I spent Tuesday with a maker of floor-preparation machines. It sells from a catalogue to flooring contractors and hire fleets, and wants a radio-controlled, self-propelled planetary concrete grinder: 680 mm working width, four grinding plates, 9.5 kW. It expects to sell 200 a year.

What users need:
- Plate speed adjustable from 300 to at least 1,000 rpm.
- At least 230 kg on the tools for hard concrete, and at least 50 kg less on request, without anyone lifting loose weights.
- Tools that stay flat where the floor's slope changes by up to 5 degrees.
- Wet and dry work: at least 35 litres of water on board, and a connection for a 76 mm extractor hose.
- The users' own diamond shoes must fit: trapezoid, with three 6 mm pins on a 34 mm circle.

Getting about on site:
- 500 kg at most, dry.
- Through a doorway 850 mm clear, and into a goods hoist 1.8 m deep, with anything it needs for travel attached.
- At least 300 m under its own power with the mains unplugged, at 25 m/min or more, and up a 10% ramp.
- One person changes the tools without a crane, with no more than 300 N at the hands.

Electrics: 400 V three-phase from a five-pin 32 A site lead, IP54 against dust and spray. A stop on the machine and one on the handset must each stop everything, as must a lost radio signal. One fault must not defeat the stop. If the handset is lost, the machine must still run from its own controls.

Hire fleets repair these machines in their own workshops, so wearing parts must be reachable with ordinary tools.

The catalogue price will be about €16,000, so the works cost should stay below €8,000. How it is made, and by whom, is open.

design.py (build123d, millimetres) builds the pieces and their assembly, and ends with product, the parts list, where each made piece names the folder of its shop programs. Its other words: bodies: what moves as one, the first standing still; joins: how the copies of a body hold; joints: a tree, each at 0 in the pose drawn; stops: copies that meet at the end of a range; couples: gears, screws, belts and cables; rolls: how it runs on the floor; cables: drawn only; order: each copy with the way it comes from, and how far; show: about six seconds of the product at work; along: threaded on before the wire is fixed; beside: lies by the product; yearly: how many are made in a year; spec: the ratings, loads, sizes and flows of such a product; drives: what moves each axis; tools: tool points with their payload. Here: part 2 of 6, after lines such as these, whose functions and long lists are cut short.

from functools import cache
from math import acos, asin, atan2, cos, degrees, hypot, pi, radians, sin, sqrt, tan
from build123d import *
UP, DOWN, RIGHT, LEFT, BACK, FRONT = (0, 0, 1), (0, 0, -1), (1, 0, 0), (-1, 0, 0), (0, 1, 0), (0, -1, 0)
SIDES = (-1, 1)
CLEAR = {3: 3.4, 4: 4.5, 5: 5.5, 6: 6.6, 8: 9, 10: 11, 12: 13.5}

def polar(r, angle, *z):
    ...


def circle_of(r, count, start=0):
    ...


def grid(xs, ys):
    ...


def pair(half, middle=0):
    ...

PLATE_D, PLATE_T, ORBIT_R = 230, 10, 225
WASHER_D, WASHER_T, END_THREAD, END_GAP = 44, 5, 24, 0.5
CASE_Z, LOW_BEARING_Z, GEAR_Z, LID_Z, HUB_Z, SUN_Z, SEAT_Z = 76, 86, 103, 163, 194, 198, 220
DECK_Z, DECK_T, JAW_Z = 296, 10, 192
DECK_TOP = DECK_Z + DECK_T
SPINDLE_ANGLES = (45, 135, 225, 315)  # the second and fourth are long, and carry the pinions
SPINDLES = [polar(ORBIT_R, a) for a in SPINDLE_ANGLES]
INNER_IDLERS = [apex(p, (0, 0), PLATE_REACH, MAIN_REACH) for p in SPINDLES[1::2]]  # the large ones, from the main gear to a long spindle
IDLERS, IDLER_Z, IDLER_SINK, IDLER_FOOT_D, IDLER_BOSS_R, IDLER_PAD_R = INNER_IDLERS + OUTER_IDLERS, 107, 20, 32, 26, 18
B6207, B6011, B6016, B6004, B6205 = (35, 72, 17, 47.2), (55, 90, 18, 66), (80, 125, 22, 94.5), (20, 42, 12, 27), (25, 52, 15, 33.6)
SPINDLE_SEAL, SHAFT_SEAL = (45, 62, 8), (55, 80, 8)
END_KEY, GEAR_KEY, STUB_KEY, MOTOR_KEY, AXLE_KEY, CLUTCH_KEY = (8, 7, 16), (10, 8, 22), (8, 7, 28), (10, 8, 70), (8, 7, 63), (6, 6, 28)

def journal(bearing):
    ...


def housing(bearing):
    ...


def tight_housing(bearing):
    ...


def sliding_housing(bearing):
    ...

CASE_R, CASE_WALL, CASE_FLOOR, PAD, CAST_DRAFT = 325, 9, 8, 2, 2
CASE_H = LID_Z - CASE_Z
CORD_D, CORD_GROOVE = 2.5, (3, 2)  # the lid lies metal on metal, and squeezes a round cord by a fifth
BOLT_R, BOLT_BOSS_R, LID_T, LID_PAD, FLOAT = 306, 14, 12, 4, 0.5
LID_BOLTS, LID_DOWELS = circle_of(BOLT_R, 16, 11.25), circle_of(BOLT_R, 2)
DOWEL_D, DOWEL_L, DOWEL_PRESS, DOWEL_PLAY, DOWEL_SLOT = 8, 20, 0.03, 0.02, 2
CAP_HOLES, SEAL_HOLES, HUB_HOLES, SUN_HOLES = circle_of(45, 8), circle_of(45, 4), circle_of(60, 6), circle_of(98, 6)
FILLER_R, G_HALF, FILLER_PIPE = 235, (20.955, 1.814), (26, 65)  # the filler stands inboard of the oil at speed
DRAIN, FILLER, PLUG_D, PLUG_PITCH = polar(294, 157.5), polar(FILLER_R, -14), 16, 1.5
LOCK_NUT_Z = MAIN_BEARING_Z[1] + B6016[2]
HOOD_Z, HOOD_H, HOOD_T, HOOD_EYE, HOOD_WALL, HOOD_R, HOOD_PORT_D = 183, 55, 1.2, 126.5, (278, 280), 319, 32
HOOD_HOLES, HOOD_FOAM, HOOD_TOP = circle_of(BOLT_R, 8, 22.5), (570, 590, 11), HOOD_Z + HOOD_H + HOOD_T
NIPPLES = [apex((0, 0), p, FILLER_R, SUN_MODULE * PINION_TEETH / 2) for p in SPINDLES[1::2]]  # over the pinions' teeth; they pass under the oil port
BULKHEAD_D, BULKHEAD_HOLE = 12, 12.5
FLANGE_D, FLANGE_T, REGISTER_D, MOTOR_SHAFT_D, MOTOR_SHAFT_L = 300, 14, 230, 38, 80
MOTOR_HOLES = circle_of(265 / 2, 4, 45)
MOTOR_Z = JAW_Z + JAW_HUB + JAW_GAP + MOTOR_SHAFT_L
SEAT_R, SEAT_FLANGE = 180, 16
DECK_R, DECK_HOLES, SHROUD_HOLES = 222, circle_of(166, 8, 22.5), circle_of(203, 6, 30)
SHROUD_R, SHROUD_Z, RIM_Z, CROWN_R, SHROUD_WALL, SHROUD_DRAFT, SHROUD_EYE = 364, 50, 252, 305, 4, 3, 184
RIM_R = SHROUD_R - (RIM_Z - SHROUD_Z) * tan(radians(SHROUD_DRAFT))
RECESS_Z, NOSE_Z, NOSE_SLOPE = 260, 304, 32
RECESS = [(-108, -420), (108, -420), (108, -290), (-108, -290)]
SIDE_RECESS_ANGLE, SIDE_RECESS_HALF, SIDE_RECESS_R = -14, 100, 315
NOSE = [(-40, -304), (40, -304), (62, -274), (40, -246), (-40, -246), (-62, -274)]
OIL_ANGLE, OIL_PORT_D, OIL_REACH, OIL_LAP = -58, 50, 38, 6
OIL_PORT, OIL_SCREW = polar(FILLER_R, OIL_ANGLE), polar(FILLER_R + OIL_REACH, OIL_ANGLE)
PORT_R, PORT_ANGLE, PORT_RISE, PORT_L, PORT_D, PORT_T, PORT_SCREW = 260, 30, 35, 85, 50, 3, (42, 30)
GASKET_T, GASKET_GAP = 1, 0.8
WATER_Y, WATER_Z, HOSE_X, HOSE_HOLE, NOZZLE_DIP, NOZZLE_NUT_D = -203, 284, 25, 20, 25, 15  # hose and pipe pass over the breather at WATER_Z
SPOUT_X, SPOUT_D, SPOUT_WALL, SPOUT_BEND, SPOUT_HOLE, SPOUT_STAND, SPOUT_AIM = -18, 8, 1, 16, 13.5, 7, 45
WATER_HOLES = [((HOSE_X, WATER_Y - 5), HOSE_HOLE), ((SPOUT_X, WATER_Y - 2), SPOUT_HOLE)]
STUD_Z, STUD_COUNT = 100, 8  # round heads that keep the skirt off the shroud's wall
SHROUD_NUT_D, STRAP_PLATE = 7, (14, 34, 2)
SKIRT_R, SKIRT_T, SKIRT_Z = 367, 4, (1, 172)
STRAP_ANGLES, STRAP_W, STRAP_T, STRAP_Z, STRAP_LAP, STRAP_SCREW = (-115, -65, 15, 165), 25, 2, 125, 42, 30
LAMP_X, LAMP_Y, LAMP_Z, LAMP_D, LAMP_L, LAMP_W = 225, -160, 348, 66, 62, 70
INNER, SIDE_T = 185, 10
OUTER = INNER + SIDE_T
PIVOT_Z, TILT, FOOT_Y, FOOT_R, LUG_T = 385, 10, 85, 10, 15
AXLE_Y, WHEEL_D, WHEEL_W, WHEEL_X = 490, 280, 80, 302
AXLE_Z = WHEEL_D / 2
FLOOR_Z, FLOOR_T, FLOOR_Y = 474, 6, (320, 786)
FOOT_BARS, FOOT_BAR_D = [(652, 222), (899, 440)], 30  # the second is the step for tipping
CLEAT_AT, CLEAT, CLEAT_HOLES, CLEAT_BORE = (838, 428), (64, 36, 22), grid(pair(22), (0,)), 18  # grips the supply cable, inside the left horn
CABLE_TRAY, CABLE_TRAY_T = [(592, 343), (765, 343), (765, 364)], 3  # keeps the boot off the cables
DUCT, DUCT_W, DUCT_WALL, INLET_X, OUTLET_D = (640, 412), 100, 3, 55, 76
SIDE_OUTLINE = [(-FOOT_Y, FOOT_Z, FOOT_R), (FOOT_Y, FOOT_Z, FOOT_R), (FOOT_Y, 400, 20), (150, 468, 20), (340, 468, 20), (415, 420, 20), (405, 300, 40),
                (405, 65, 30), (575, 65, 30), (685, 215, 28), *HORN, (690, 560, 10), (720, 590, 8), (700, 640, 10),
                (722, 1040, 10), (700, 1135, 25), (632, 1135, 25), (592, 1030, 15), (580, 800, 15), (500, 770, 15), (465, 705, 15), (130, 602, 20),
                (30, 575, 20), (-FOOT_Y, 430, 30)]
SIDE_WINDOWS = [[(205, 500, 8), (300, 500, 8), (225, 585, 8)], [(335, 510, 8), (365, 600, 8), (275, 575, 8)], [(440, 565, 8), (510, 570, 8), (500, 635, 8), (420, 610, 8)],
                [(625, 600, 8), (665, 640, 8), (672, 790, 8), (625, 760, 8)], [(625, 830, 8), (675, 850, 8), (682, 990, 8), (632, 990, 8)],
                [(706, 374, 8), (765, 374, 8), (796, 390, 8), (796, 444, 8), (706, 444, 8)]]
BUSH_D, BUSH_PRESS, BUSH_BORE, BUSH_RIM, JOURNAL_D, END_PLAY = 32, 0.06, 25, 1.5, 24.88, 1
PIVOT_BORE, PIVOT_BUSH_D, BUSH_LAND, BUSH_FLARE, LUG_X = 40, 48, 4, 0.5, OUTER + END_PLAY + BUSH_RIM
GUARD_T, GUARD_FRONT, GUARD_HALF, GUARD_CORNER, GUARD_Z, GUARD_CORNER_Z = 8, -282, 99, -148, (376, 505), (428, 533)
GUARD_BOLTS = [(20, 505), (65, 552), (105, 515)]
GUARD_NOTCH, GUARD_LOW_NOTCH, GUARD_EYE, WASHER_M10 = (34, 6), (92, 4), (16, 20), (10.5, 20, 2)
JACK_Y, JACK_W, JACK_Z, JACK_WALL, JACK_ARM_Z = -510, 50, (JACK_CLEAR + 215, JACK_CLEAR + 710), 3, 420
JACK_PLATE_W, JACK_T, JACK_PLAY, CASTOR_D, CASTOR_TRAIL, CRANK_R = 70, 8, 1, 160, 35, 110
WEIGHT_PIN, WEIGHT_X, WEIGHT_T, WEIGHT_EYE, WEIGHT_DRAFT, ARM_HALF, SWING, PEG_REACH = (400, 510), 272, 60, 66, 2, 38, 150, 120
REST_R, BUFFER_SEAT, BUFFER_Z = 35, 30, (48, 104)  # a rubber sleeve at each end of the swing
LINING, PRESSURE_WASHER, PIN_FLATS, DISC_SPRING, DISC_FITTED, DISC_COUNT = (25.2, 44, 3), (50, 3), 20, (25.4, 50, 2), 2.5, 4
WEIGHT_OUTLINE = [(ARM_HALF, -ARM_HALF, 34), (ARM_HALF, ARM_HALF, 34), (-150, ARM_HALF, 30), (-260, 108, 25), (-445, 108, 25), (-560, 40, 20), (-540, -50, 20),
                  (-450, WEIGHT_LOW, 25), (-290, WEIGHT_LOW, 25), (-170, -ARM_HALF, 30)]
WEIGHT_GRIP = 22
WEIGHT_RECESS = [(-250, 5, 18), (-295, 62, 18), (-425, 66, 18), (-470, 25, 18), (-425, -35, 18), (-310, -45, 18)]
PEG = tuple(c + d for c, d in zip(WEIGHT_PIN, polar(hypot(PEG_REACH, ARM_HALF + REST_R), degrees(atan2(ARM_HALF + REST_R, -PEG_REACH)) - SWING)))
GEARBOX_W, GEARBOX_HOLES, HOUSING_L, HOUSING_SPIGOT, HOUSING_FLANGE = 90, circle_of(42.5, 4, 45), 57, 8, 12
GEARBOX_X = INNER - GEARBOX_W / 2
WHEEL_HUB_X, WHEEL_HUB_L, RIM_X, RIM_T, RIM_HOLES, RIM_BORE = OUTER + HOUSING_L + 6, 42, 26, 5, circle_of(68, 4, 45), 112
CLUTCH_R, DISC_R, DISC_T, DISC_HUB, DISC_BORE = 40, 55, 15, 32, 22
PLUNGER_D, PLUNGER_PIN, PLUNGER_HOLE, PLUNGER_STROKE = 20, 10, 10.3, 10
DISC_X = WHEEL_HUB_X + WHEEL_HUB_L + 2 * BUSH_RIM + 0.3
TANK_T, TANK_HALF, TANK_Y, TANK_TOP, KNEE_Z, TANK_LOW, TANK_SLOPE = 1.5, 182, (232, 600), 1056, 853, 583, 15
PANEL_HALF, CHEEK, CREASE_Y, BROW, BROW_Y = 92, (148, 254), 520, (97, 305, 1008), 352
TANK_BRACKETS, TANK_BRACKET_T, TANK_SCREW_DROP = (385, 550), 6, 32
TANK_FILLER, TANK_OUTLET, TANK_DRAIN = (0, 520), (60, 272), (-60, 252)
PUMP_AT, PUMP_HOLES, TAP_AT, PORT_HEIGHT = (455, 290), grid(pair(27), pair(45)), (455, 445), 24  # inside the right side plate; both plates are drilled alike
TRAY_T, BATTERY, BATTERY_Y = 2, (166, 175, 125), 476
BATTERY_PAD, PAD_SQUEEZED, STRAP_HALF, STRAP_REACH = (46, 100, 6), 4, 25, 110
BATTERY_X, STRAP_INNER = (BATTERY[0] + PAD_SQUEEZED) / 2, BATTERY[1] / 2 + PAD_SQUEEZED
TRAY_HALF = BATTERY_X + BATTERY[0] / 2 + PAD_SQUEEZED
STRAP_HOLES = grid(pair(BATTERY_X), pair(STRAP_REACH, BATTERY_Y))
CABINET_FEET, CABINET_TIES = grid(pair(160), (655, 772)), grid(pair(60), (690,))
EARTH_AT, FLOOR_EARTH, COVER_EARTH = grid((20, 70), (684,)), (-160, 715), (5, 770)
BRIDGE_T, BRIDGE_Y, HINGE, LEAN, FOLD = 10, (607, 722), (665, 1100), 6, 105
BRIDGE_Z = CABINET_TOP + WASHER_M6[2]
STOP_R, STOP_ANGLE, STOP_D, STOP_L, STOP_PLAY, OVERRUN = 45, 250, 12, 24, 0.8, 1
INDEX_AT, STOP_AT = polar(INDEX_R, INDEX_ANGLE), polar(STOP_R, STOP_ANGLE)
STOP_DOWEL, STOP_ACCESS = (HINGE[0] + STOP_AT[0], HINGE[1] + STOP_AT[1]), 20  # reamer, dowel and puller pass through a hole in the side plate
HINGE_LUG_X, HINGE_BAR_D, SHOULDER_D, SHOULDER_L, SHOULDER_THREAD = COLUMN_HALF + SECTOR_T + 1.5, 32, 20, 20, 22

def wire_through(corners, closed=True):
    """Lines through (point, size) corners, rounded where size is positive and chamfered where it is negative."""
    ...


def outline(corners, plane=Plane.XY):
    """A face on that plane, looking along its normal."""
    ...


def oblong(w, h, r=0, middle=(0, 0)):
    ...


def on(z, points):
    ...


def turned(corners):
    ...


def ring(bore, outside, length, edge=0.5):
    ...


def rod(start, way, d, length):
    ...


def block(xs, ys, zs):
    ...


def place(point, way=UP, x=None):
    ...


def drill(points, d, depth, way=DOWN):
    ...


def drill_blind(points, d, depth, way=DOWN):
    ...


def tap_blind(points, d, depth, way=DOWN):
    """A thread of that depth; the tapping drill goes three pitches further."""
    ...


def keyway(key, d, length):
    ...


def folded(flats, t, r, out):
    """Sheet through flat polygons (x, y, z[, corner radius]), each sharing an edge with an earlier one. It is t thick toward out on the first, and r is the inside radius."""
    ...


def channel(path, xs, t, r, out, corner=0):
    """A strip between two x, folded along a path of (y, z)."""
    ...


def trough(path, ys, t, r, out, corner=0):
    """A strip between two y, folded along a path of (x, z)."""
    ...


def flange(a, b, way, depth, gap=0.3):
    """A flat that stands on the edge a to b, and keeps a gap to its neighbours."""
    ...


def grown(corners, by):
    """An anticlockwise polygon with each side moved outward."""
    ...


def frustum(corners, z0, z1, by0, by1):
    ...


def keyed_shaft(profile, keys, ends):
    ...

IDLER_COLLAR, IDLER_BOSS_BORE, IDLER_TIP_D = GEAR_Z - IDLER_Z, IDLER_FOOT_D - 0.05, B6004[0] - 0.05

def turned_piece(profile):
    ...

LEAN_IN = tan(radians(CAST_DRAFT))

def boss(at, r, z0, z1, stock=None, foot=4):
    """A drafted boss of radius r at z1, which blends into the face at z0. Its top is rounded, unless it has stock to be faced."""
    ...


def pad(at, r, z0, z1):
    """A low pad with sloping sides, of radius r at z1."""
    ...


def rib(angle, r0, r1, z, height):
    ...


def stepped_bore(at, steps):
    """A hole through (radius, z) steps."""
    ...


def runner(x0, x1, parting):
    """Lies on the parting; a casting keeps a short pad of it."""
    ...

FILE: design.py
def case_room(by=0):
    """The inside of the case at its rim, or what lies that far into the wall: round, with a lobe of wall for each screw and dowel."""
    with BuildSketch() as room:
        Circle(CASE_R - CASE_WALL + by)
        with Locations([Location((x, y), degrees(atan2(y, x))) * Pos(15, 0) for x, y in LID_BOLTS + LID_DOWELS]):
            SlotCenterToCenter(30, 2 * (BOLT_BOSS_R - by), mode=Mode.SUBTRACT)
        fillet([v for v in room.vertices() if hypot(v.X, v.Y) > CASE_R - CASE_WALL + by - 0.1], LOBE_BLEND + by)
    return room.face()


CORD_LINE, LOBE_BLEND = CASE_WALL / 2, 7  # the cord runs along the middle of the wall, and inside every screw
BEARING_TOP, BOSS_R, SHOULDER_BORE, LIP_D, DRAIN_TOP = GEAR_Z - CASE_Z, 54, 64, 50, PAD + CASE_FLOOR + 3
BOSS_TOP, LOW_SEATS, RETAINER_THREAD, LID_THREAD = BEARING_TOP + 5, [*SPINDLES, (0, 0)], 16, 22
RETAINER_HOLES = [(x + dx, y + dy) for x, y in SPINDLES for dx, dy in SEAL_HOLES] + CAP_HOLES
CASE_PARTING, GATE_X = 6, CASE_R + 4


def case_casting(stock=0):
    top, floor = CASE_H + stock, PAD + CASE_FLOOR
    with BuildPart() as room:
        extrude(Pos(0, 0, CASE_H) * case_room(), -(CASE_H - floor), taper=CAST_DRAFT - 0.5)
        fillet(room.edges().group_by(Axis.Z)[0], 4)
        if stock:
            extrude(Pos(0, 0, CASE_H) * case_room(), stock + 1)
    with BuildPart() as part:
        lean = tan(radians(1.1))
        foot = CASE_R + (CASE_H - CASE_PARTING) * lean
        add(turned([(0, PAD), (foot - 0.5, PAD, 3), (foot, CASE_PARTING), (CASE_R - stock * lean, top), (0, top)]))
        add(runner(CASE_R - 4, GATE_X, CASE_PARTING))
        add(room.part, mode=Mode.SUBTRACT)
        add([boss(p, BOSS_R, floor, BOSS_TOP) for p in LOW_SEATS] + [boss(p, IDLER_BOSS_R, floor, BEARING_TOP, stock) for p in IDLERS] + [pad(DRAIN, 13, floor - 1, DRAIN_TOP)])
        add([rib(a, BOSS_R - 4, ORBIT_R - BOSS_R + 4, floor, 14) for a in SPINDLE_ANGLES])
        add([rib(degrees(atan2(y, x)), BOSS_R - 4, hypot(x, y) - IDLER_BOSS_R + 4, floor, 14) for x, y in INNER_IDLERS])
        add([pad(p, r - stock, PAD, -stock) for p, r in [*((p, BOSS_R + 3) for p in LOW_SEATS), (DRAIN, 17)]])
    return part.part


def make_gear_case():
    with BuildPart() as part:
        add(case_casting())
        seat_r = tight_housing(B6207) / 2
        add([stepped_bore(p, [(seat_r + 1, 0), (seat_r, 1), (seat_r, BEARING_TOP), (SHOULDER_BORE / 2, BEARING_TOP), (SHOULDER_BORE / 2, BOSS_TOP)]) for p in LOW_SEATS], mode=Mode.SUBTRACT)
        add([stepped_bore(p, [(IDLER_BOSS_BORE / 2, BEARING_TOP - IDLER_SINK), (IDLER_BOSS_BORE / 2, BEARING_TOP - 0.5), (IDLER_BOSS_BORE / 2 + 0.5, BEARING_TOP)]) for p in IDLERS], mode=Mode.SUBTRACT)
        drill([(*DRAIN, 0)], PLUG_D, DRAIN_TOP, UP)
        tap_blind(on(0, RETAINER_HOLES), 6, RETAINER_THREAD, UP)
        tap_blind(on(CASE_H, LID_BOLTS), 8, LID_THREAD)
        drill_blind(on(CASE_H, LID_DOWELS), DOWEL_D - DOWEL_PRESS, 12)
        with BuildSketch(Plane.XY.offset(CASE_H)):
            add(case_room(CORD_LINE + CORD_GROOVE[0] / 2))
            add(case_room(CORD_LINE - CORD_GROOVE[0] / 2), mode=Mode.SUBTRACT)
        extrude(amount=-CORD_GROOVE[1], mode=Mode.SUBTRACT)
    return part.part


def make_lid_gasket():
    path = case_room(CORD_LINE).outer_wire()
    with BuildPart() as part:
        with BuildSketch(Plane(path @ 0, z_dir=path % 0)):
            Circle(CORD_D / 2)
        sweep(path=path)
    return part.part


LID_BOSS, LID_DOME, LID_FILLER, LID_HOOD = HUB_Z - LID_Z, 39, 20, HOOD_Z - LID_Z
LID_SEAL_TOP, LID_POCKET, LID_RIM_R, LID_PARTING, LID_GATE_X, SPOT_FACE, HOOD_THREAD = 27, 33, BOLT_R - 14, 5, CASE_R + 1, (18, 1.6), 11
LID_CONE = [(170, LID_T), (82, 2 * LID_T)]  # the web thickens toward the hub, which takes the floor's tilting moment
LID_SEATS = [(SPINDLES, sliding_housing(B6207), B6207[2]), ([(0, 0)], sliding_housing(B6011), B6011[2])]


def lid_casting(stock=0):
    with BuildPart() as part:
        add(turned([(0, LID_PAD), (LID_RIM_R - LID_PAD, LID_PAD), (LID_RIM_R + stock, -stock), (CASE_R - (LID_PARTING + stock) * LEAN_IN, -stock), (CASE_R, LID_PARTING), (CASE_R - 0.3, LID_T, 3), *LID_CONE, (0, 2 * LID_T)]))
        add(runner(CASE_R - 6, LID_GATE_X, LID_PARTING))
        add([pad(p, r - stock, LID_PAD, -stock) for p, r in [*((p, 46) for p in SPINDLES), ((0, 0), 56), *((p, IDLER_PAD_R) for p in IDLERS)]])
        add([boss(p, 46, LID_T, LID_BOSS) for p in SPINDLES] + [boss(p, 32, LID_BOSS, LID_DOME) for p in SPINDLES[::2]])
        add([boss((0, 0), 76, 2 * LID_T, LID_BOSS, stock), boss(FILLER, 17, LID_T, LID_FILLER, stock)])
        add([boss(p, 8, LID_T, LID_HOOD, stock, 3) for p in HOOD_HOLES])
    return part.part


def make_case_lid():
    with BuildPart() as part:
        add(lid_casting())
        for points, d, width in LID_SEATS:
            add([stepped_bore(p, [(d / 2 + 1, 0), (d / 2, 1), (d / 2, width + FLOAT)]) for p in points], mode=Mode.SUBTRACT)
        drill(on(0, SPINDLES), SPINDLE_SEAL[1], LID_SEAL_TOP, UP)
        drill(on(0, SPINDLES[::2]), LIP_D, LID_POCKET, UP)
        drill(on(0, SPINDLES[1::2]), LIP_D, LID_DOME, UP)
        drill([(0, 0, 0)], SHAFT_SEAL[1], LID_DOME, UP)
        drill([(*FILLER, 0)], G_HALF[0], LID_DOME, UP)
        drill(on(0, LID_BOLTS), CLEAR[8], LID_T, UP)
        drill(on(LID_T, LID_BOLTS), *SPOT_FACE)
        drill(on(0, LID_DOWELS[:1]), DOWEL_D + DOWEL_PLAY, LID_T, UP)
        with BuildSketch(), Locations(LID_DOWELS[1]):  # the second dowel only stops the lid turning
            SlotCenterToCenter(DOWEL_SLOT, DOWEL_D + DOWEL_PLAY)
        extrude(amount=LID_T, mode=Mode.SUBTRACT)
        tap_blind(on(LID_BOSS, HUB_HOLES), 8, 17)
        tap_blind(on(LID_HOOD, HOOD_HOLES), 6, HOOD_THREAD)
    return part.part


HOOD_INSIDE = [(HOOD_R, 0), (HOOD_WALL[1], 0, 4 + HOOD_T), (HOOD_WALL[0], HOOD_H, 8), (HOOD_EYE, HOOD_H)]


def make_hood():
    outside = grown(HOOD_INSIDE, HOOD_T)[1:3]
    with BuildPart() as part:
        revolve(outline([*HOOD_INSIDE, (HOOD_EYE, HOOD_H + HOOD_T), *outside[::-1], (HOOD_R, HOOD_T)], Plane.XZ), Axis.Z)
        drill(on(0, HOOD_HOLES), CLEAR[6], HOOD_T, UP)
        drill([(*FILLER, HOOD_H)], HOOD_PORT_D, HOOD_T, UP)
        drill(on(HOOD_H, NIPPLES), BULKHEAD_HOLE, HOOD_T, UP)
    return part.part


SEAT_H, SEAT_STEP, SEAT_FLOOR, SEAT_BORE_L, SEAT_BOSS, SEAT_EYE = MOTOR_Z - SEAT_Z, DECK_Z - SEAT_Z, 26, LOCK_NUT_Z - SEAT_Z, 77, 57


SEAT_UNDER, SEAT_BODY, SEAT_REGISTER = SEAT_STEP - SEAT_FLANGE, (122, 125), 6
SEAT_POCKET = [(109, SEAT_FLOOR, 6), (77, SEAT_FLOOR, 6), (75, SEAT_BOSS, 3)]
MOTOR_SEAT = [(SEAT_BODY[0], 0), (SEAT_BODY[1], SEAT_UNDER, 6), (SEAT_R, SEAT_UNDER), (SEAT_R, SEAT_STEP, -1), (FLANGE_D / 2, SEAT_STEP), (FLANGE_D / 2, SEAT_H, -1), (REGISTER_D / 2, SEAT_H, -1),
              (REGISTER_D / 2, SEAT_H - SEAT_REGISTER), (111.4, SEAT_H - SEAT_REGISTER), *SEAT_POCKET, (SEAT_EYE, SEAT_BOSS), (SEAT_EYE, SEAT_BORE_L), (housing(B6016) / 2, SEAT_BORE_L), (housing(B6016) / 2, 0, -1)]


def make_motor_seat():
    with BuildPart() as part:
        revolve(outline(MOTOR_SEAT, Plane.XZ), Axis.Z)
        tap_blind(on(0, SUN_HOLES), 10, 17, UP)
        tap_blind(on(SEAT_H, MOTOR_HOLES), 12, 24)
        drill(on(SEAT_STEP, DECK_HOLES), 10, SEAT_FLANGE)
    return part.part


# ================================================================ Deck, shroud, skirt, lamps
LAMP_HOLES = [(s * LAMP_X + x, LAMP_Y) for s in SIDES for x in pair(16)]


def make_deck():
    with BuildPart() as part:
        with BuildSketch() as plan:
            Circle(DECK_R)
            with Locations(grid(pair(LAMP_X - 30), (LAMP_Y + 27,))):
                RectangleRounded(138, 84, 14)
            with Locations(WATER_HOLES[0][0]):  # an ear round the hose's hole
                Circle(HOSE_HOLE / 2 + DECK_T)
            fillet([v for v in plan.vertices() if abs(hypot(v.X, v.Y) - DECK_R) < 0.01 and v.Y < -1], 10)
            Circle(FLANGE_D / 2 + 0.2, mode=Mode.SUBTRACT)
            with Locations(OIL_SCREW):  # room for the oil cover to swing
                Circle(OIL_REACH + OIL_PORT_D / 2 + OIL_LAP + 2, mode=Mode.SUBTRACT)
        extrude(amount=DECK_T)
        for points, d in ((DECK_HOLES, CLEAR[10]), (SHROUD_HOLES, CLEAR[5]), (LAMP_HOLES, 6), *(([at], d) for at, d in WATER_HOLES)):
            drill(on(0, points), d, DECK_T, UP)
    return part.part


def make_pivot_lug():
    low = DECK_TOP - PIVOT_Z
    with BuildPart() as part:
        extrude(outline([(-48, low), (48, low), (48, low + 15, 10), (36, 40, 32), (-36, 40, 32), (-48, low + 15, 10)]), LUG_T)
        Hole(PIVOT_BUSH_D / 2)
    return part.part


def flanged_bush(bore, seat, flare=0):
    """With a flare, the bore bears on a land in its middle and widens by that much to both ends."""
    outside, end, mouth = (seat + BUSH_PRESS) / 2, LUG_T - 0.5, (bore + flare) / 2
    land = [(bore / 2, z) for z in pair(-BUSH_LAND / 2, (end - BUSH_RIM) / 2)] if flare else []
    return [(mouth, -BUSH_RIM, -0.5), (seat / 2 + 6, -BUSH_RIM), (seat / 2 + 6, 0), (outside, 0), (outside, end, -0.8), (mouth, end, -0.5), *land]


# A pivot bush lets its pin lean by 1.7 degrees, so the lugs are bored singly and need no boring after they are welded on.
BUSH, PIVOT_BUSH = flanged_bush(BUSH_BORE, BUSH_D), flanged_bush(PIVOT_BORE, PIVOT_BUSH_D, BUSH_FLARE)


def make_bush():
    return turned_piece(BUSH)


def make_pivot_bush():
    return turned_piece(PIVOT_BUSH)


def wall_r(z):
    return SHROUD_R - (z - SHROUD_Z) * tan(radians(SHROUD_DRAFT))


CROWN_SLOPE = degrees(atan2(DECK_Z - RIM_Z, RIM_R - CROWN_R))
STRAP_KNEE = (SKIRT_R - STRAP_T - 0.3, RIM_Z - (SKIRT_R - STRAP_T - 0.3 - RIM_R) * tan(radians(CROWN_SLOPE)))
ON_CROWN = place((STRAP_KNEE[0], 0, STRAP_KNEE[1]), (sin(radians(CROWN_SLOPE)), 0, cos(radians(CROWN_SLOPE)))) * Pos(-STRAP_SCREW, 0, 0)
STRAP_SEATS = [Rot(0, 0, a) * ON_CROWN for a in STRAP_ANGLES]
NOZZLE_SEAT = place((0, NOSE[0][1] - 21 * tan(radians(NOSE_SLOPE)), NOSE_Z - 21), (0, -cos(radians(NOSE_SLOPE)), sin(radians(NOSE_SLOPE))), RIGHT)
STUD_SEATS = [Rot(0, 0, 360 * k / STUD_COUNT) * place((0, -wall_r(STUD_Z), STUD_Z), (0, *polar(1, 180 - SHROUD_DRAFT)), RIGHT) for k in range(STUD_COUNT)]
PORT_SEATS = [Location(polar(PORT_R, 90 - s * (90 - PORT_ANGLE), DECK_Z), (0, 0, 90 + s * PORT_ANGLE)) for s in SIDES]
PORT_HOLES = grid(*map(pair, PORT_SCREW))
PORT_SLOT = (74, PORT_D - 6)
NUT_SEATS = [*(seat * Pos(*p) for seat in PORT_SEATS for p in PORT_HOLES), Pos(*OIL_SCREW, DECK_Z), *STRAP_SEATS, *(Pos(*p, DECK_Z) for p in SHROUD_HOLES)]


def axis_of(seat):
    return Plane(seat).z_dir


def creases(solid):
    """Its sharp edges above the shroud's rim."""
    normals = {}
    for face in solid.faces():
        for edge in face.edges().filter_by(lambda e: e.length > 0.01 and (e @ 0.5).Z > RIM_Z - 10):
            normals.setdefault(edge, []).append(face.normal_at(edge @ 0.5))
    return [edge for edge, n in normals.items() if n[0].dot(n[-1]) < 0.999]


def side_recess(inset):
    """A step in the crown's bevel, on +x; its wall follows the drum, and its ends slope."""
    floor, top, lean = RECESS_Z - inset, DECK_Z + 20, radians(NOSE_SLOPE)
    foot, end = SIDE_RECESS_R - inset * tan(pi / 4 - lean / 2), SIDE_RECESS_HALF + inset * tan(radians(22.5))
    with BuildPart() as recess:
        extrude(outline([(-end, floor), (end, floor), (end + top - floor, top), (-end - top + floor, top)], Plane.YZ), 2 * SHROUD_R)
        add(turned([(0, floor), (foot, floor), (foot - (top - floor) * tan(lean), top), (0, top)]), mode=Mode.SUBTRACT)
        fillet(recess.edges().filter_by(lambda e: (e @ 0.5).Z < top - 1 and (e @ 0.5).X < 2 * SHROUD_R - 1), 12 + inset)
    return recess.part


def shroud_body(inset, low):
    """The shroud's skin, or what lies that far inside it: a drafted drum with a bevelled crown, a recess at each side, and a six-sided nose in a recess at the front."""
    lean, slope = tan(radians(SHROUD_DRAFT)), radians(NOSE_SLOPE)
    drum = grown([(-10, SHROUD_Z), (SHROUD_R, SHROUD_Z), (RIM_R, RIM_Z, 12), (CROWN_R, DECK_Z, 12), (-10, DECK_Z)], -inset)
    foot_r = drum[1][0] + (drum[1][1] - low) * lean
    with BuildPart() as body:
        add(turned([(0, low), (foot_r, low), drum[2], drum[3], (0, DECK_Z - inset)]))
        with BuildPart(mode=Mode.SUBTRACT) as recess:
            shift = inset * tan(radians(22.5))
            add(frustum(RECESS, RECESS_Z - inset, DECK_Z + 20, shift, shift + DECK_Z + 20 - RECESS_Z + inset))
            fillet(recess.edges().filter_by(lambda e: e.center().Z < DECK_Z), 12 + inset)
        add([Rot(0, 0, a) * side_recess(inset) for a in (SIDE_RECESS_ANGLE, 180 - SIDE_RECESS_ANGLE)], mode=Mode.SUBTRACT)
        fillet(creases(body.part), 9 - inset)
        with BuildPart() as nose:
            shift = inset * tan(slope) - inset / cos(slope)
            add(frustum(NOSE, RECESS_Z - 6 - inset, NOSE_Z - inset, shift + (NOSE_Z - RECESS_Z + 6) * tan(slope), shift))
            fillet(nose.edges().filter_by(lambda e: e.center().Z > RECESS_Z), 9 - inset)
        fillet(creases(body.part), 5 + inset)
    return body.part


def shroud_holes():
    """Round holes for hose, spout, nozzle, nuts and studs, as (seat, diameter)."""
    return [(Pos(*at, DECK_Z), d) for at, d in WATER_HOLES] + [(NOZZLE_SEAT, NOZZLE_NUT_D)] + [(seat, SHROUD_NUT_D) for seat in NUT_SEATS] + [(seat, CLEAR[5]) for seat in STUD_SEATS]


def make_shroud():
    with BuildPart() as part:
        add(shroud_body(0, SHROUD_Z))
        add(shroud_body(SHROUD_WALL, SHROUD_Z - 1), mode=Mode.SUBTRACT)
        with BuildSketch(Plane.XY.offset(DECK_Z)):
            Circle(SHROUD_EYE)
            with Locations(OIL_PORT):
                Circle(OIL_PORT_D / 2)
            with Locations([Pos(0, 0, -DECK_Z) * seat for seat in PORT_SEATS]):
                SlotOverall(*PORT_SLOT)
        extrude(amount=-SHROUD_WALL - 1, mode=Mode.SUBTRACT)
        add([seat * rod((0, 0, 1), DOWN, d, SHROUD_WALL + 2) for seat, d in shroud_holes()], mode=Mode.SUBTRACT)
    return part.part


def make_oil_cover():
    """Swings aside on its screw."""
    with BuildPart() as part:
        with BuildSketch():
            Circle(OIL_PORT_D / 2 + OIL_LAP)
            with Locations((OIL_REACH / 2, 0)):
                SlotCenterToCenter(OIL_REACH, 18)
            with Locations((OIL_REACH, 0)):
                Circle(CLEAR[5] / 2, mode=Mode.SUBTRACT)
        extrude(amount=PORT_T)
    return part.part


def port_plate(thickness):
    with BuildPart() as part:
        with BuildSketch():
            RectangleRounded(2 * PORT_SCREW[0] + 20, 2 * PORT_SCREW[1] + 14, 7)
            SlotOverall(*PORT_SLOT, mode=Mode.SUBTRACT)
            with Locations(PORT_HOLES):
                Circle(CLEAR[5] / 2, mode=Mode.SUBTRACT)
        extrude(amount=thickness)
    return part.part


def make_port_flange():
    return port_plate(PORT_T)


def make_port_gasket():
    return port_plate(GASKET_T)


TUBE_WALL = 2
PORT_AXIS = place((0, 0, GASKET_GAP + PORT_T), (cos(radians(PORT_RISE)), 0, sin(radians(PORT_RISE))))


def tube(d, wall, z0, z1):
    with BuildPart() as part:
        with BuildSketch(Plane.XY.offset(z0)):
            Circle(d / 2)
            Circle(d / 2 - wall, mode=Mode.SUBTRACT)
        extrude(amount=z1 - z0)
    return part.part


def make_port_tube():
    """Takes a 50 mm dust hose"""
    with BuildPart() as part:
        add(tube(PORT_D, TUBE_WALL, -PORT_D, PORT_L))
        split(bisect_by=Plane((0, 0, 0), z_dir=(-cos(radians(PORT_RISE)), 0, sin(radians(PORT_RISE)))))
    return part.part


# The spout comes down through the deck, runs forward under the nose and down inside the front wall, and aims back at the tools (y, z)
SPOUT_KNEE, SPOUT_FOOT = (((SHROUD_WALL + SPOUT_STAND) / cos(radians(SHROUD_DRAFT)) - wall_r(z), z) for z in (222, 76))
SPOUT_CORNERS = [(WATER_Y, DECK_TOP + 20), (WATER_Y, WATER_Z), (-268, WATER_Z), SPOUT_KNEE, SPOUT_FOOT, tuple(c + d for c, d in zip(SPOUT_FOOT, polar(20, -SPOUT_AIM)))]


def bent_tube(corners, bend, d, wall):
    path = wire_through([(Vector(p), bend if 0 < k < len(corners) - 1 else 0) for k, p in enumerate(corners)], closed=False)
    with BuildPart() as part:
        with BuildSketch(Plane(path @ 0, z_dir=path % 0)):
            Circle(d / 2)
            Circle(d / 2 - wall, mode=Mode.SUBTRACT)
        sweep(path=path)
    return part.part


def make_spout():
    """Drawn lying: its x is the machine's y, its y the height."""
    return bent_tube(SPOUT_CORNERS, SPOUT_BEND, SPOUT_D, SPOUT_WALL)


SKIRT_GAP = 0.2


def make_skirt():
    with BuildPart() as part:
        revolve(outline(oblong(SKIRT_T, SKIRT_Z[1] - SKIRT_Z[0], 0, (SKIRT_R + SKIRT_T / 2, sum(SKIRT_Z) / 2)), Plane.XZ), Axis.Z, 360 - SKIRT_GAP)
    return part.part


def make_skirt_strap():
    x, z = polar(STRAP_LAP, 180 - CROWN_SLOPE)
    with BuildPart() as part:
        add(trough([(STRAP_KNEE[0], STRAP_Z), STRAP_KNEE, (STRAP_KNEE[0] + x, STRAP_KNEE[1] + z)], pair(STRAP_W / 2), STRAP_T, 16, RIGHT))
        add(ON_CROWN * rod((0, 0, -1), UP, CLEAR[5], STRAP_T + 2), mode=Mode.SUBTRACT)
    return part.part


def make_strap_plate():
    with BuildPart() as part:
        extrude(outline(oblong(*STRAP_PLATE[:2], 3)), STRAP_PLATE[2])
        Hole(CLEAR[5] / 2)
    return part.part


LAMP_RISE, BRACKET_T = LAMP_Z - DECK_TOP, 3


def make_lamp_bracket():
    half = LAMP_W / 2
    with BuildPart() as part:
        add(trough([(-half, LAMP_RISE + 13), (-half, BRACKET_T), (half, BRACKET_T), (half, LAMP_RISE + 13)], pair(13), BRACKET_T, 3, LEFT, 12))
        drill(on(0, grid(pair(16), (0,))), CLEAR[6], BRACKET_T, UP)
        drill([(-LAMP_W, 0, LAMP_RISE)], CLEAR[6], 2 * LAMP_W, RIGHT)
    return part.part


# ================================================================ Chassis
TANK_FALL = tan(radians(TANK_SLOPE))


def tank_floor(y):
    return TANK_LOW + (y - TANK_Y[0]) * TANK_FALL


def under_tank(x, y):
    return Location((x, y, tank_floor(y) - TANK_T / cos(radians(TANK_SLOPE))), (TANK_SLOPE, 0, 0))


TANK_SCREWS = [tuple((under_tank(0, y) * Pos(0, 0, -TANK_SCREW_DROP)).position)[1:] for y in TANK_BRACKETS]
PIN_SPIGOT, PIVOT_STUD, HOUSING_PILOT = 30, 20, 60


def make_side_plate():
    """Drawn lying: its x is the machine's y, its y the height."""
    with BuildPart() as part:
        with BuildSketch():
            add(outline(SIDE_OUTLINE))
            add([outline(window) for window in SIDE_WINDOWS], mode=Mode.SUBTRACT)
            for at, d in [(HINGE, 34), ((0, PIVOT_Z), PIVOT_STUD + 0.2), (WEIGHT_PIN, PIN_SPIGOT + 0.3), (PEG, PIN_SPIGOT + 0.3), ((AXLE_Y, AXLE_Z), HOUSING_PILOT + 0.3),
                          (TAP_AT, PANEL_HOLE), (STOP_DOWEL, STOP_ACCESS), *((at, FOOT_BAR_D + 0.4) for at in FOOT_BARS)]:
                with Locations(at):
                    Circle(d / 2, mode=Mode.SUBTRACT)
        extrude(amount=SIDE_T)
        drill([(AXLE_Y + y, AXLE_Z + z, 0) for y, z in GEARBOX_HOLES], CLEAR[8], SIDE_T, UP)
        drill(on(0, GUARD_BOLTS), CLEAR[10], SIDE_T, UP)
        drill(on(0, about(PUMP_AT, PUMP_HOLES)), 4, SIDE_T, UP)
        drill(on(0, about(CLEAT_AT, CLEAT_HOLES)), 8, SIDE_T, UP)
        drill(on(0, TANK_SCREWS), CLEAR[6], SIDE_T, UP)
    return part.part


def make_floor_plate():
    with BuildPart() as part:
        extrude(outline([(-INNER, FLOOR_Y[0]), (INNER, FLOOR_Y[0]), (INNER, FLOOR_Y[1], 6), (-INNER, FLOOR_Y[1], 6)]), -FLOOR_T)
        extrude(outline(oblong(284, 72, 12, (0, 732))), -FLOOR_T, mode=Mode.SUBTRACT)
        drill(on(0, CABINET_FEET + STRAP_HOLES), 6, FLOOR_T)
        drill([(*FLOOR_EARTH, 0)], 5, FLOOR_T)
    return part.part


def make_bridge():
    with BuildPart() as part:
        extrude(outline(oblong(2 * INNER, BRIDGE_Y[1] - BRIDGE_Y[0], 0, (0, sum(BRIDGE_Y) / 2))), BRIDGE_T)
        drill(on(0, CABINET_TIES), 7, BRIDGE_T, UP)
    return part.part


def make_hinge_lug():
    low = BRIDGE_Z + BRIDGE_T - HINGE[1]
    with BuildPart() as part:
        extrude(outline([(-52, low), (52, low), (52, 60, 20), (36, 96, 18), (0, 96, 18), (-62, 0, 20)]), LUG_T)
        for at, d in (((0, 0), SHOULDER_D + 0.1), (INDEX_AT, PLUNGER_D), (STOP_AT, STOP_D - DOWEL_PRESS)):
            drill([(*at, 0)], d, LUG_T, UP)
    return part.part


def make_foot_bar():
    return tube(FOOT_BAR_D, TUBE_WALL, -OUTER, OUTER)


def make_cable_tray():
    with BuildPart() as part:
        add(channel(CABLE_TRAY, pair(INNER), CABLE_TRAY_T, 3, DOWN))
    return part.part


def make_dust_duct():  # a cross member that joins the two hoses
    with BuildPart() as part:
        with BuildSketch(Plane.YZ):
            RectangleRounded(DUCT_W, DUCT_W, 2 * DUCT_WALL)
            RectangleRounded(DUCT_W - 2 * DUCT_WALL, DUCT_W - 2 * DUCT_WALL, DUCT_WALL, mode=Mode.SUBTRACT)
        extrude(amount=INNER, both=True)
        drill([(x, 0, 0) for x in pair(INLET_X)], PORT_D - 2 * TUBE_WALL, DUCT_W, FRONT)
        drill([(0, 0, 0)], OUTLET_D - 2 * TUBE_WALL, DUCT_W, BACK)
    return part.part


INLET_L, OUTLET_L = 50, 60


def make_duct_inlet():
    return tube(PORT_D, TUBE_WALL, 0, INLET_L)


def make_duct_outlet():  # takes a 76 mm extractor hose
    return tube(OUTLET_D, TUBE_WALL, 0, OUTLET_L)


GEARBOX_GUARD_T, GEARBOX_GUARD_HOLES = 3, GEARBOX_HOLES[::2]

def make_gearbox_guard():
    """Screws to the gearbox's inner face, z = 0, and covers its front and underside; one shape serves both sides."""
    wall = [(-62, -62, 0), (70, -62, 0), (70, 70, 0, 30), (-62, 70, 0)]
    with BuildPart() as part:
        add(folded([wall, *(flange(a, b, UP, GEARBOX_W - 2) for a, b in ((wall[0], wall[1]), (wall[3], wall[0])))], GEARBOX_GUARD_T, 3, DOWN))
        drill([(0, 0, 0)], WASHER_D + 6, GEARBOX_GUARD_T)
        drill(on(0, GEARBOX_GUARD_HOLES), CLEAR[8], GEARBOX_GUARD_T)
    return part.part


# Pins have z = 0 on the side plate's outer face.
PIVOT_NECK, EYE_START = 2 * END_PLAY + BUSH_RIM + LUG_T, WEIGHT_X - WEIGHT_EYE / 2 - BUSH_RIM - LINING[2] - OUTER
PRESSURE_Z = EYE_START + WEIGHT_EYE + 2 * (BUSH_RIM + LINING[2])
FLATS_Z, EYE_END = PRESSURE_Z - 2, PRESSURE_Z + PRESSURE_WASHER[1] + DISC_COUNT * DISC_FITTED
PIVOT_JOURNAL, PIVOT_COLLAR, PIVOT_END, PIVOT_THREAD_TOP, PIVOT_TOMMY = PIVOT_BORE - 0.12, 52, -SIDE_T - 26, 2.5 - SIDE_T, (10, 34)
BUFFER_END = [(BUFFER_SEAT / 2, BUFFER_Z[0]), (BUFFER_SEAT / 2, BUFFER_Z[1] + 2, -2), (0, BUFFER_Z[1] + 2)]
PIVOT_PIN = [(0, PIVOT_END), (PIVOT_STUD / 2, PIVOT_END, -1.6), (PIVOT_STUD / 2, 0), (PIVOT_JOURNAL / 2, 0, -0.4), (PIVOT_JOURNAL / 2, PIVOT_NECK), (PIVOT_COLLAR / 2, PIVOT_NECK, -0.5),
             (PIVOT_COLLAR / 2, BUFFER_Z[0], -0.5), *BUFFER_END]
WEIGHT_AXLE = [(0, -SIDE_T), (PIN_SPIGOT / 2, -SIDE_T, -1), (PIN_SPIGOT / 2, 0), (22, 0, -0.5), (22, EYE_START, -0.5), (JOURNAL_D / 2, EYE_START), (JOURNAL_D / 2, EYE_END, -1), (0, EYE_END)]
STOP_PEG = [*WEIGHT_AXLE[:4], (22, BUFFER_Z[0], -0.5), *BUFFER_END]
BUFFER = (BUFFER_SEAT + 0.2, 2 * REST_R, BUFFER_Z[1] - BUFFER_Z[0])


def make_pivot_pin():
    """Carries the head. The nut draws its wide shoulder onto the side plate, and the weight rests on the buffer at its end."""
    with BuildPart() as part:
        revolve(outline(PIVOT_PIN, Plane.XZ), Axis.Z)
        drill([(-PIVOT_COLLAR / 2, 0, PIVOT_TOMMY[1])], PIVOT_TOMMY[0], PIVOT_COLLAR, RIGHT)
    return part.part


def make_weight_pin():
    with BuildPart() as part:
        add(keyed_shaft(WEIGHT_AXLE, [], [(EYE_END, DOWN)]))
        add([block(pair(5, s * (PIN_FLATS / 2 + 5)), pair(JOURNAL_D), (FLATS_Z, EYE_END)) for s in SIDES], mode=Mode.SUBTRACT)
    return part.part


def make_pressure_washer():
    """Keyed on the pin's flats, so that the weight's friction never reaches the end bolt."""
    with BuildPart() as part:
        with BuildSketch():
            Circle(PRESSURE_WASHER[0] / 2)
            with BuildSketch(mode=Mode.SUBTRACT):
                Circle(LINING[0] / 2)
                Rectangle(PIN_FLATS + 0.2, PRESSURE_WASHER[0], mode=Mode.INTERSECT)
        extrude(amount=PRESSURE_WASHER[1])
    return part.part


def make_stop_peg():
    return turned_piece(STOP_PEG)


def make_buffer():
    return plain_ring(*BUFFER)


def make_guard():
    """In the machine's frame."""
    (low, high), (corner_low, corner_high) = GUARD_Z, GUARD_CORNER_Z
    front = [(x, GUARD_FRONT, z) for x, z in oblong_corners(GUARD_HALF, low, high)]
    cheeks = [[(s * GUARD_HALF, GUARD_FRONT, low), (s * OUTER, GUARD_CORNER, corner_low), (s * OUTER, GUARD_CORNER, corner_high), (s * GUARD_HALF, GUARD_FRONT, high)] for s in SIDES]
    arms = [[(s * OUTER, *c) for c in [(GUARD_CORNER, corner_low), (-100, 440, 20), (10, 480, 20), (128, 495, 15), (120, 560, 15), (50, 592, 15), (-100, 540, 20), (GUARD_CORNER, corner_high)]] for s in SIDES]
    with BuildPart() as part:
        add(folded([front, *cheeks, *arms], GUARD_T, 10, FRONT))
        run = hypot(OUTER - GUARD_HALF, GUARD_CORNER - GUARD_FRONT)
        edge = lambda u, z0, z1: z0 + (z1 - z0) * u / run
        window = [(u, edge(u, *zs) + rise, 6) for u, zs, rise in ((30, (low, corner_low), 22), (run - 28, (low, corner_low), 22), (run - 28, (high, corner_high), -22), (30, (high, corner_high), -22))]
        for s in SIDES:
            along = Vector(s * (OUTER - GUARD_HALF), GUARD_CORNER - GUARD_FRONT).normalized()
            extrude(outline(window, Plane((s * GUARD_HALF, GUARD_FRONT, 0), x_dir=along, z_dir=along.cross(Vector(UP)))), GUARD_T + 1, both=True, mode=Mode.SUBTRACT)
        add(block(pair(GUARD_NOTCH[0] / 2), (GUARD_FRONT - GUARD_T, GUARD_FRONT), (high - GUARD_NOTCH[1], high)), mode=Mode.SUBTRACT)
        add(block(pair(GUARD_LOW_NOTCH[0] / 2), (GUARD_FRONT - GUARD_T, GUARD_FRONT), (low, low + GUARD_LOW_NOTCH[1])), mode=Mode.SUBTRACT)
        drill([(0, GUARD_FRONT, high - GUARD_EYE[1])], GUARD_EYE[0], GUARD_T, FRONT)
        drill([(-2 * OUTER, y, z) for y, z in GUARD_BOLTS], CLEAR[10], 4 * OUTER, RIGHT)
    return part.part


def oblong_corners(half, low, high):
    return [(-half, low), (half, low), (half, high), (-half, high)]


def weight_casting(stock=0):
    """Parted on its middle plane, with a recess in each face."""
    half = WEIGHT_T / 2
    with BuildPart() as part:
        extrude(outline(WEIGHT_OUTLINE), half, taper=WEIGHT_DRAFT)
        chamfer(part.edges().group_by(Axis.Z)[-1], 9)
        extrude(outline(grown(WEIGHT_RECESS, 8), Plane.XY.offset(half)), -WEIGHT_GRIP, taper=25, mode=Mode.SUBTRACT)
        fillet(part.edges().filter_by(lambda e: abs(e.center().Z - half + WEIGHT_GRIP) < 0.01 and e.bounding_box().size.Z < 0.01), 5)
        add(boss((0, 0), 24, half, WEIGHT_EYE / 2, stock, 2.5))
        mirror(about=Plane.XY)
    return part.part


def make_weight():
    with BuildPart() as part:
        add(weight_casting())
        end = WEIGHT_EYE / 2
        add(stepped_bore((0, 0), [(BUSH_D / 2 + 1, -end), (BUSH_D / 2, 1 - end), (BUSH_D / 2, end - 1), (BUSH_D / 2 + 1, end)]), mode=Mode.SUBTRACT)
    return part.part


# ================================================================ Transport jack, as it stands on the guard
JACK_BACK, JACK_SEAT, JACK_EYE = GUARD_FRONT - GUARD_T, GUARD_Z[0] + GUARD_LOW_NOTCH[1], GUARD_Z[1] - GUARD_EYE[1]
JACK_FRONT, JACK_ARM_Y = JACK_BACK - JACK_T, (JACK_Y + JACK_W / 2, JACK_BACK - JACK_T)


def make_jack_plate():
    """Drawn lying: its y is the height."""
    with BuildPart() as part:
        extrude(outline(oblong(JACK_PLATE_W, GUARD_Z[1] - JACK_SEAT, 2, (0, (GUARD_Z[1] + JACK_SEAT) / 2))), JACK_T)
        drill([(0, JACK_EYE, 0)], CLEAR[12], JACK_T, UP)
    return part.part


def make_jack_hook():
    """Drawn lying: its x is the machine's y, its y the height. It is also the gusset between arm and plate."""
    toe, heel, tail, (low, high) = GUARD_FRONT + JACK_PLAY, JACK_SEAT - 16, JACK_FRONT - 60, pair(JACK_W / 2 - 8, JACK_ARM_Z)
    with BuildPart() as part:
        extrude(outline([(JACK_FRONT, JACK_SEAT), (toe, JACK_SEAT), (toe, JACK_SEAT + 14, -3), (toe + 11, JACK_SEAT + 14, 3), (toe + 11, heel, 8), (JACK_FRONT - 12, heel, 8), (tail, low, 5), (tail, high, 5),
                         (JACK_FRONT, high + 10)]), JACK_T)
    return part.part


def make_jack_arm():
    with BuildPart() as part:
        with BuildSketch(Plane.XZ.offset(-JACK_ARM_Y[1])):
            RectangleRounded(JACK_W, JACK_W, 2 * JACK_WALL)
            RectangleRounded(JACK_W - 2 * JACK_WALL, JACK_W - 2 * JACK_WALL, JACK_WALL, mode=Mode.SUBTRACT)
        extrude(amount=JACK_ARM_Y[1] - JACK_ARM_Y[0])
    return part.part


# ================================================================ Wheel drives
# The gearbox alone holds the axle endways. Both outer rings float in the housing, by more than a side plate's thickness varies.
BEARING_SPAN, AXLE_FLOAT, AXLE_SEAT = HOUSING_L + HOUSING_SPIGOT - 2 * B6205[2], 1.5, sliding_housing(B6205) / 2
AXLE_LAND = (B6205[2] + AXLE_FLOAT - HOUSING_SPIGOT, HOUSING_L - B6205[2] - AXLE_FLOAT)
AXLE_HOUSING = [(AXLE_SEAT, -HOUSING_SPIGOT, -0.5), (HOUSING_PILOT / 2, -HOUSING_SPIGOT, -0.8), (HOUSING_PILOT / 2, 0), (54, 0, -0.5), (54, HOUSING_FLANGE, -1), (33, HOUSING_FLANGE), (33, HOUSING_L, -1),
                (AXLE_SEAT, HOUSING_L, -0.5), (AXLE_SEAT, AXLE_LAND[1]), (22, AXLE_LAND[1]), (22, AXLE_LAND[0]), (AXLE_SEAT, AXLE_LAND[0])]
AXLE_SPACER = ring(B6205[0] + 0.2, 32, BEARING_SPAN)
AXLE_X = OUTER + HOUSING_L  # the axle's z = 0: its collar on the outer bearing
SLEEVE_HALF = OUTER - HOUSING_SPIGOT - GEARBOX_X
AXLE_ENDS = (GEARBOX_X - SLEEVE_HALF + END_GAP - AXLE_X, DISC_X + DISC_HUB - END_GAP - AXLE_X)
AXLE = [(0, AXLE_ENDS[0]), (journal(B6205) / 2, AXLE_ENDS[0], -1), (journal(B6205) / 2, 0), (16.5, 0, -0.5), (16.5, WHEEL_HUB_X - AXLE_X, -0.5), (JOURNAL_D / 2, WHEEL_HUB_X - AXLE_X), (JOURNAL_D / 2, DISC_X - AXLE_X),
        (DISC_BORE / 2 - 0.01, DISC_X - AXLE_X), (DISC_BORE / 2 - 0.01, AXLE_ENDS[1], -0.8), (0, AXLE_ENDS[1])]
AXLE_KEYS = [(AXLE_KEY, B6205[0], GEARBOX_X - AXLE_X), (CLUTCH_KEY, DISC_BORE, DISC_X + DISC_HUB / 2 - AXLE_X)]
WHEEL_HUB = [(BUSH_D / 2, 0, -0.5), (28, 0, -1), (28, 12), (80, 12, -1), (80, RIM_X, -0.5), (RIM_BORE / 2 - 0.1, RIM_X), (RIM_BORE / 2 - 0.1, WHEEL_HUB_L, -1), (BUSH_D / 2, WHEEL_HUB_L, -0.5)]
CLUTCH_HOLES, CLUTCH_HOLE = circle_of(CLUTCH_R, 6), (PLUNGER_HOLE, PLUNGER_STROKE + 2)
CLUTCH_DISC = [(DISC_BORE / 2, 0, -0.5), (DISC_R, 0, -0.5), (DISC_R, DISC_T, -1), (22, DISC_T), (22, DISC_HUB, -0.5), (DISC_BORE / 2, DISC_HUB, -0.5)]


def make_axle_housing():
    with BuildPart() as part:
        revolve(outline(AXLE_HOUSING, Plane.XZ), Axis.Z)
        drill(on(HOUSING_FLANGE, GEARBOX_HOLES), CLEAR[8], HOUSING_FLANGE)
    return part.part


def make_axle_spacer():
    return turned_piece(AXLE_SPACER)


def make_axle():
    return keyed_shaft(AXLE, AXLE_KEYS, zip(AXLE_ENDS, (UP, DOWN)))


def make_wheel_hub():
    """Runs free on the axle until the clutch pin drops into one of its holes."""
    with BuildPart() as part:
        revolve(outline(WHEEL_HUB, Plane.XZ), Axis.Z)
        drill(on(RIM_X, RIM_HOLES), 8, RIM_X)
        drill_blind(on(WHEEL_HUB_L, CLUTCH_HOLES), *CLUTCH_HOLE)
    return part.part


def make_clutch_disc():
    with BuildPart() as part:
        revolve(outline(CLUTCH_DISC, Plane.XZ), Axis.Z)
        drill([(-CLUTCH_R, 0, DISC_T)], PLUNGER_D, DISC_T)
        keyway(CLUTCH_KEY, DISC_BORE, DISC_HUB)
    return part.part


# ================================================================ Water tank: six folded sheets, welded at their edges, in the machine's frame
def tank_corners(s):
    toe, knee, cheek, brow, crease = (s * PANEL_HALF, TANK_Y[0]), KNEE_Z, (s * CHEEK[0], CHEEK[1]), (s * BROW[0], *BROW[1:]), (s * TANK_HALF, CREASE_Y)
    heel = (s * TANK_HALF, TANK_Y[1])
    normal = (Vector(brow) - Vector(*cheek, knee)).cross(Vector(*crease, TANK_TOP) - Vector(*cheek, knee))
    crown = (crease[0] + normal.Y / normal.X * (CREASE_Y - BROW_Y), BROW_Y, TANK_TOP)
    low = lambda p: (*p, tank_floor(p[1]))
    return dict(toe=low(toe), shin=low(cheek), sole=low(crease), heel=low(heel), knee=(*toe, knee), cheek=(*cheek, knee), brow=brow, crown=crown, crease=(*crease, TANK_TOP), nape=(*heel, TANK_TOP))


def across_tank(*names):
    return [tank_corners(1)[n] for n in names] + [tank_corners(-1)[n] for n in names[::-1]]


FILLER_D, FILLER_THREAD, OUTLET_BOSS_D, G_QUARTER = 70, 60, 25, (13.157, 1.337)


def make_tank_front():
    with BuildPart() as part:
        add(folded([across_tank("toe", "knee"), across_tank("knee", "brow"), across_tank("brow", "crown"), across_tank("crown", "crease", "nape")], TANK_T, 2, FRONT))
        drill([(*TANK_FILLER, TANK_TOP)], FILLER_D + 0.2, TANK_T, UP)
    return part.part


def make_tank_back():
    with BuildPart() as part:
        add(folded([across_tank("heel", "nape"), across_tank("toe", "shin", "sole", "heel")], TANK_T, 2, BACK))
        add([under_tank(*at) * rod((0, 0, 0), UP, 14, TANK_T) for at in (TANK_OUTLET, TANK_DRAIN)], mode=Mode.SUBTRACT)
    return part.part


def tank_flats(s, *flats):
    with BuildPart() as part:
        add(folded([[tank_corners(s)[n] for n in flat.split()] for flat in flats], TANK_T, 2, (s, 0, 0)))
    return part.part


TANK_SIDE, TANK_SHOULDER = ("shin sole crease cheek", "toe shin cheek knee", "sole heel nape crease"), ("cheek crease crown brow", "cheek brow knee")


def make_right_tank_side():
    return tank_flats(1, *TANK_SIDE)


def make_left_tank_side():
    with BuildPart() as part:
        mirror(make_right_tank_side(), Plane.YZ)
    return part.part


def make_right_tank_shoulder():
    return tank_flats(1, *TANK_SHOULDER)


def make_left_tank_shoulder():
    with BuildPart() as part:
        mirror(make_right_tank_shoulder(), Plane.YZ)
    return part.part


def make_tank_bracket():
    half, low = INNER - TANK_BRACKET_T - 0.3, -TANK_SCREW_DROP - 14
    with BuildPart() as part:
        add(trough([(-half, low), (-half, -TANK_BRACKET_T), (half, -TANK_BRACKET_T), (half, low)], pair(15), TANK_BRACKET_T, 2 * TANK_BRACKET_T, LEFT, 4))
        drill([(-INNER, 0, -TANK_SCREW_DROP)], 6, 2 * INNER, RIGHT)
    return part.part


FILLER_NECK = [(FILLER_THREAD / 2, -12, -0.5), (FILLER_D / 2, -12, -0.5), (FILLER_D / 2, 0), (39, 0), (39, 3, -0.5), (FILLER_THREAD / 2, 3, -0.5)]  # M60 x 2
OUTLET_BOSS = [(0, 0), (OUTLET_BOSS_D / 2, 0, -0.3), (OUTLET_BOSS_D / 2, 14, -0.5), (0, 14)]  # G1/4


def make_filler_neck():
    return turned_piece(FILLER_NECK)


def make_outlet_boss():
    with BuildPart() as part:
        revolve(outline(OUTLET_BOSS, Plane.XZ), Axis.Z)
        Hole(G_QUARTER[0] / 2)
    return part.part


# ================================================================ Battery tray and cabinet, in the machine's frame
TRAY_Z = FLOOR_Z + TRAY_T


def make_battery_tray():
    (y0, y1), nose = (FLOOR_Y[0], TANK_Y[1]), 195
    walls = [[(s * TRAY_HALF, *c) for c in [(y0, TRAY_Z), (y1, TRAY_Z), (y1, tank_floor(y1) - 14, 5), (nose + 15, tank_floor(nose + 15) - 14, 5), (nose, TRAY_Z + 12, 5), (y0, TRAY_Z + 12)]] for s in SIDES]
    with BuildPart() as part:
        add(folded([[(x, y, TRAY_Z) for x, y in oblong_corners(TRAY_HALF, y0, y1)], *walls], TRAY_T, 2, DOWN))
        drill(on(TRAY_Z, STRAP_HOLES), CLEAR[6], TRAY_T)
    return part.part


def make_battery_strap():
    inner, top, end = STRAP_INNER, BATTERY[2] + PAD_SQUEEZED, STRAP_REACH + 10
    with BuildPart() as part:
        add(channel([(-end, 0), (-inner, 0), (-inner, top), (inner, top), (inner, 0), (end, 0)], pair(STRAP_HALF), TRAY_T, 2, UP, 4))
        drill([(0, y, 0) for y in pair(STRAP_REACH)], CLEAR[6], TRAY_T, UP)
    return part.part
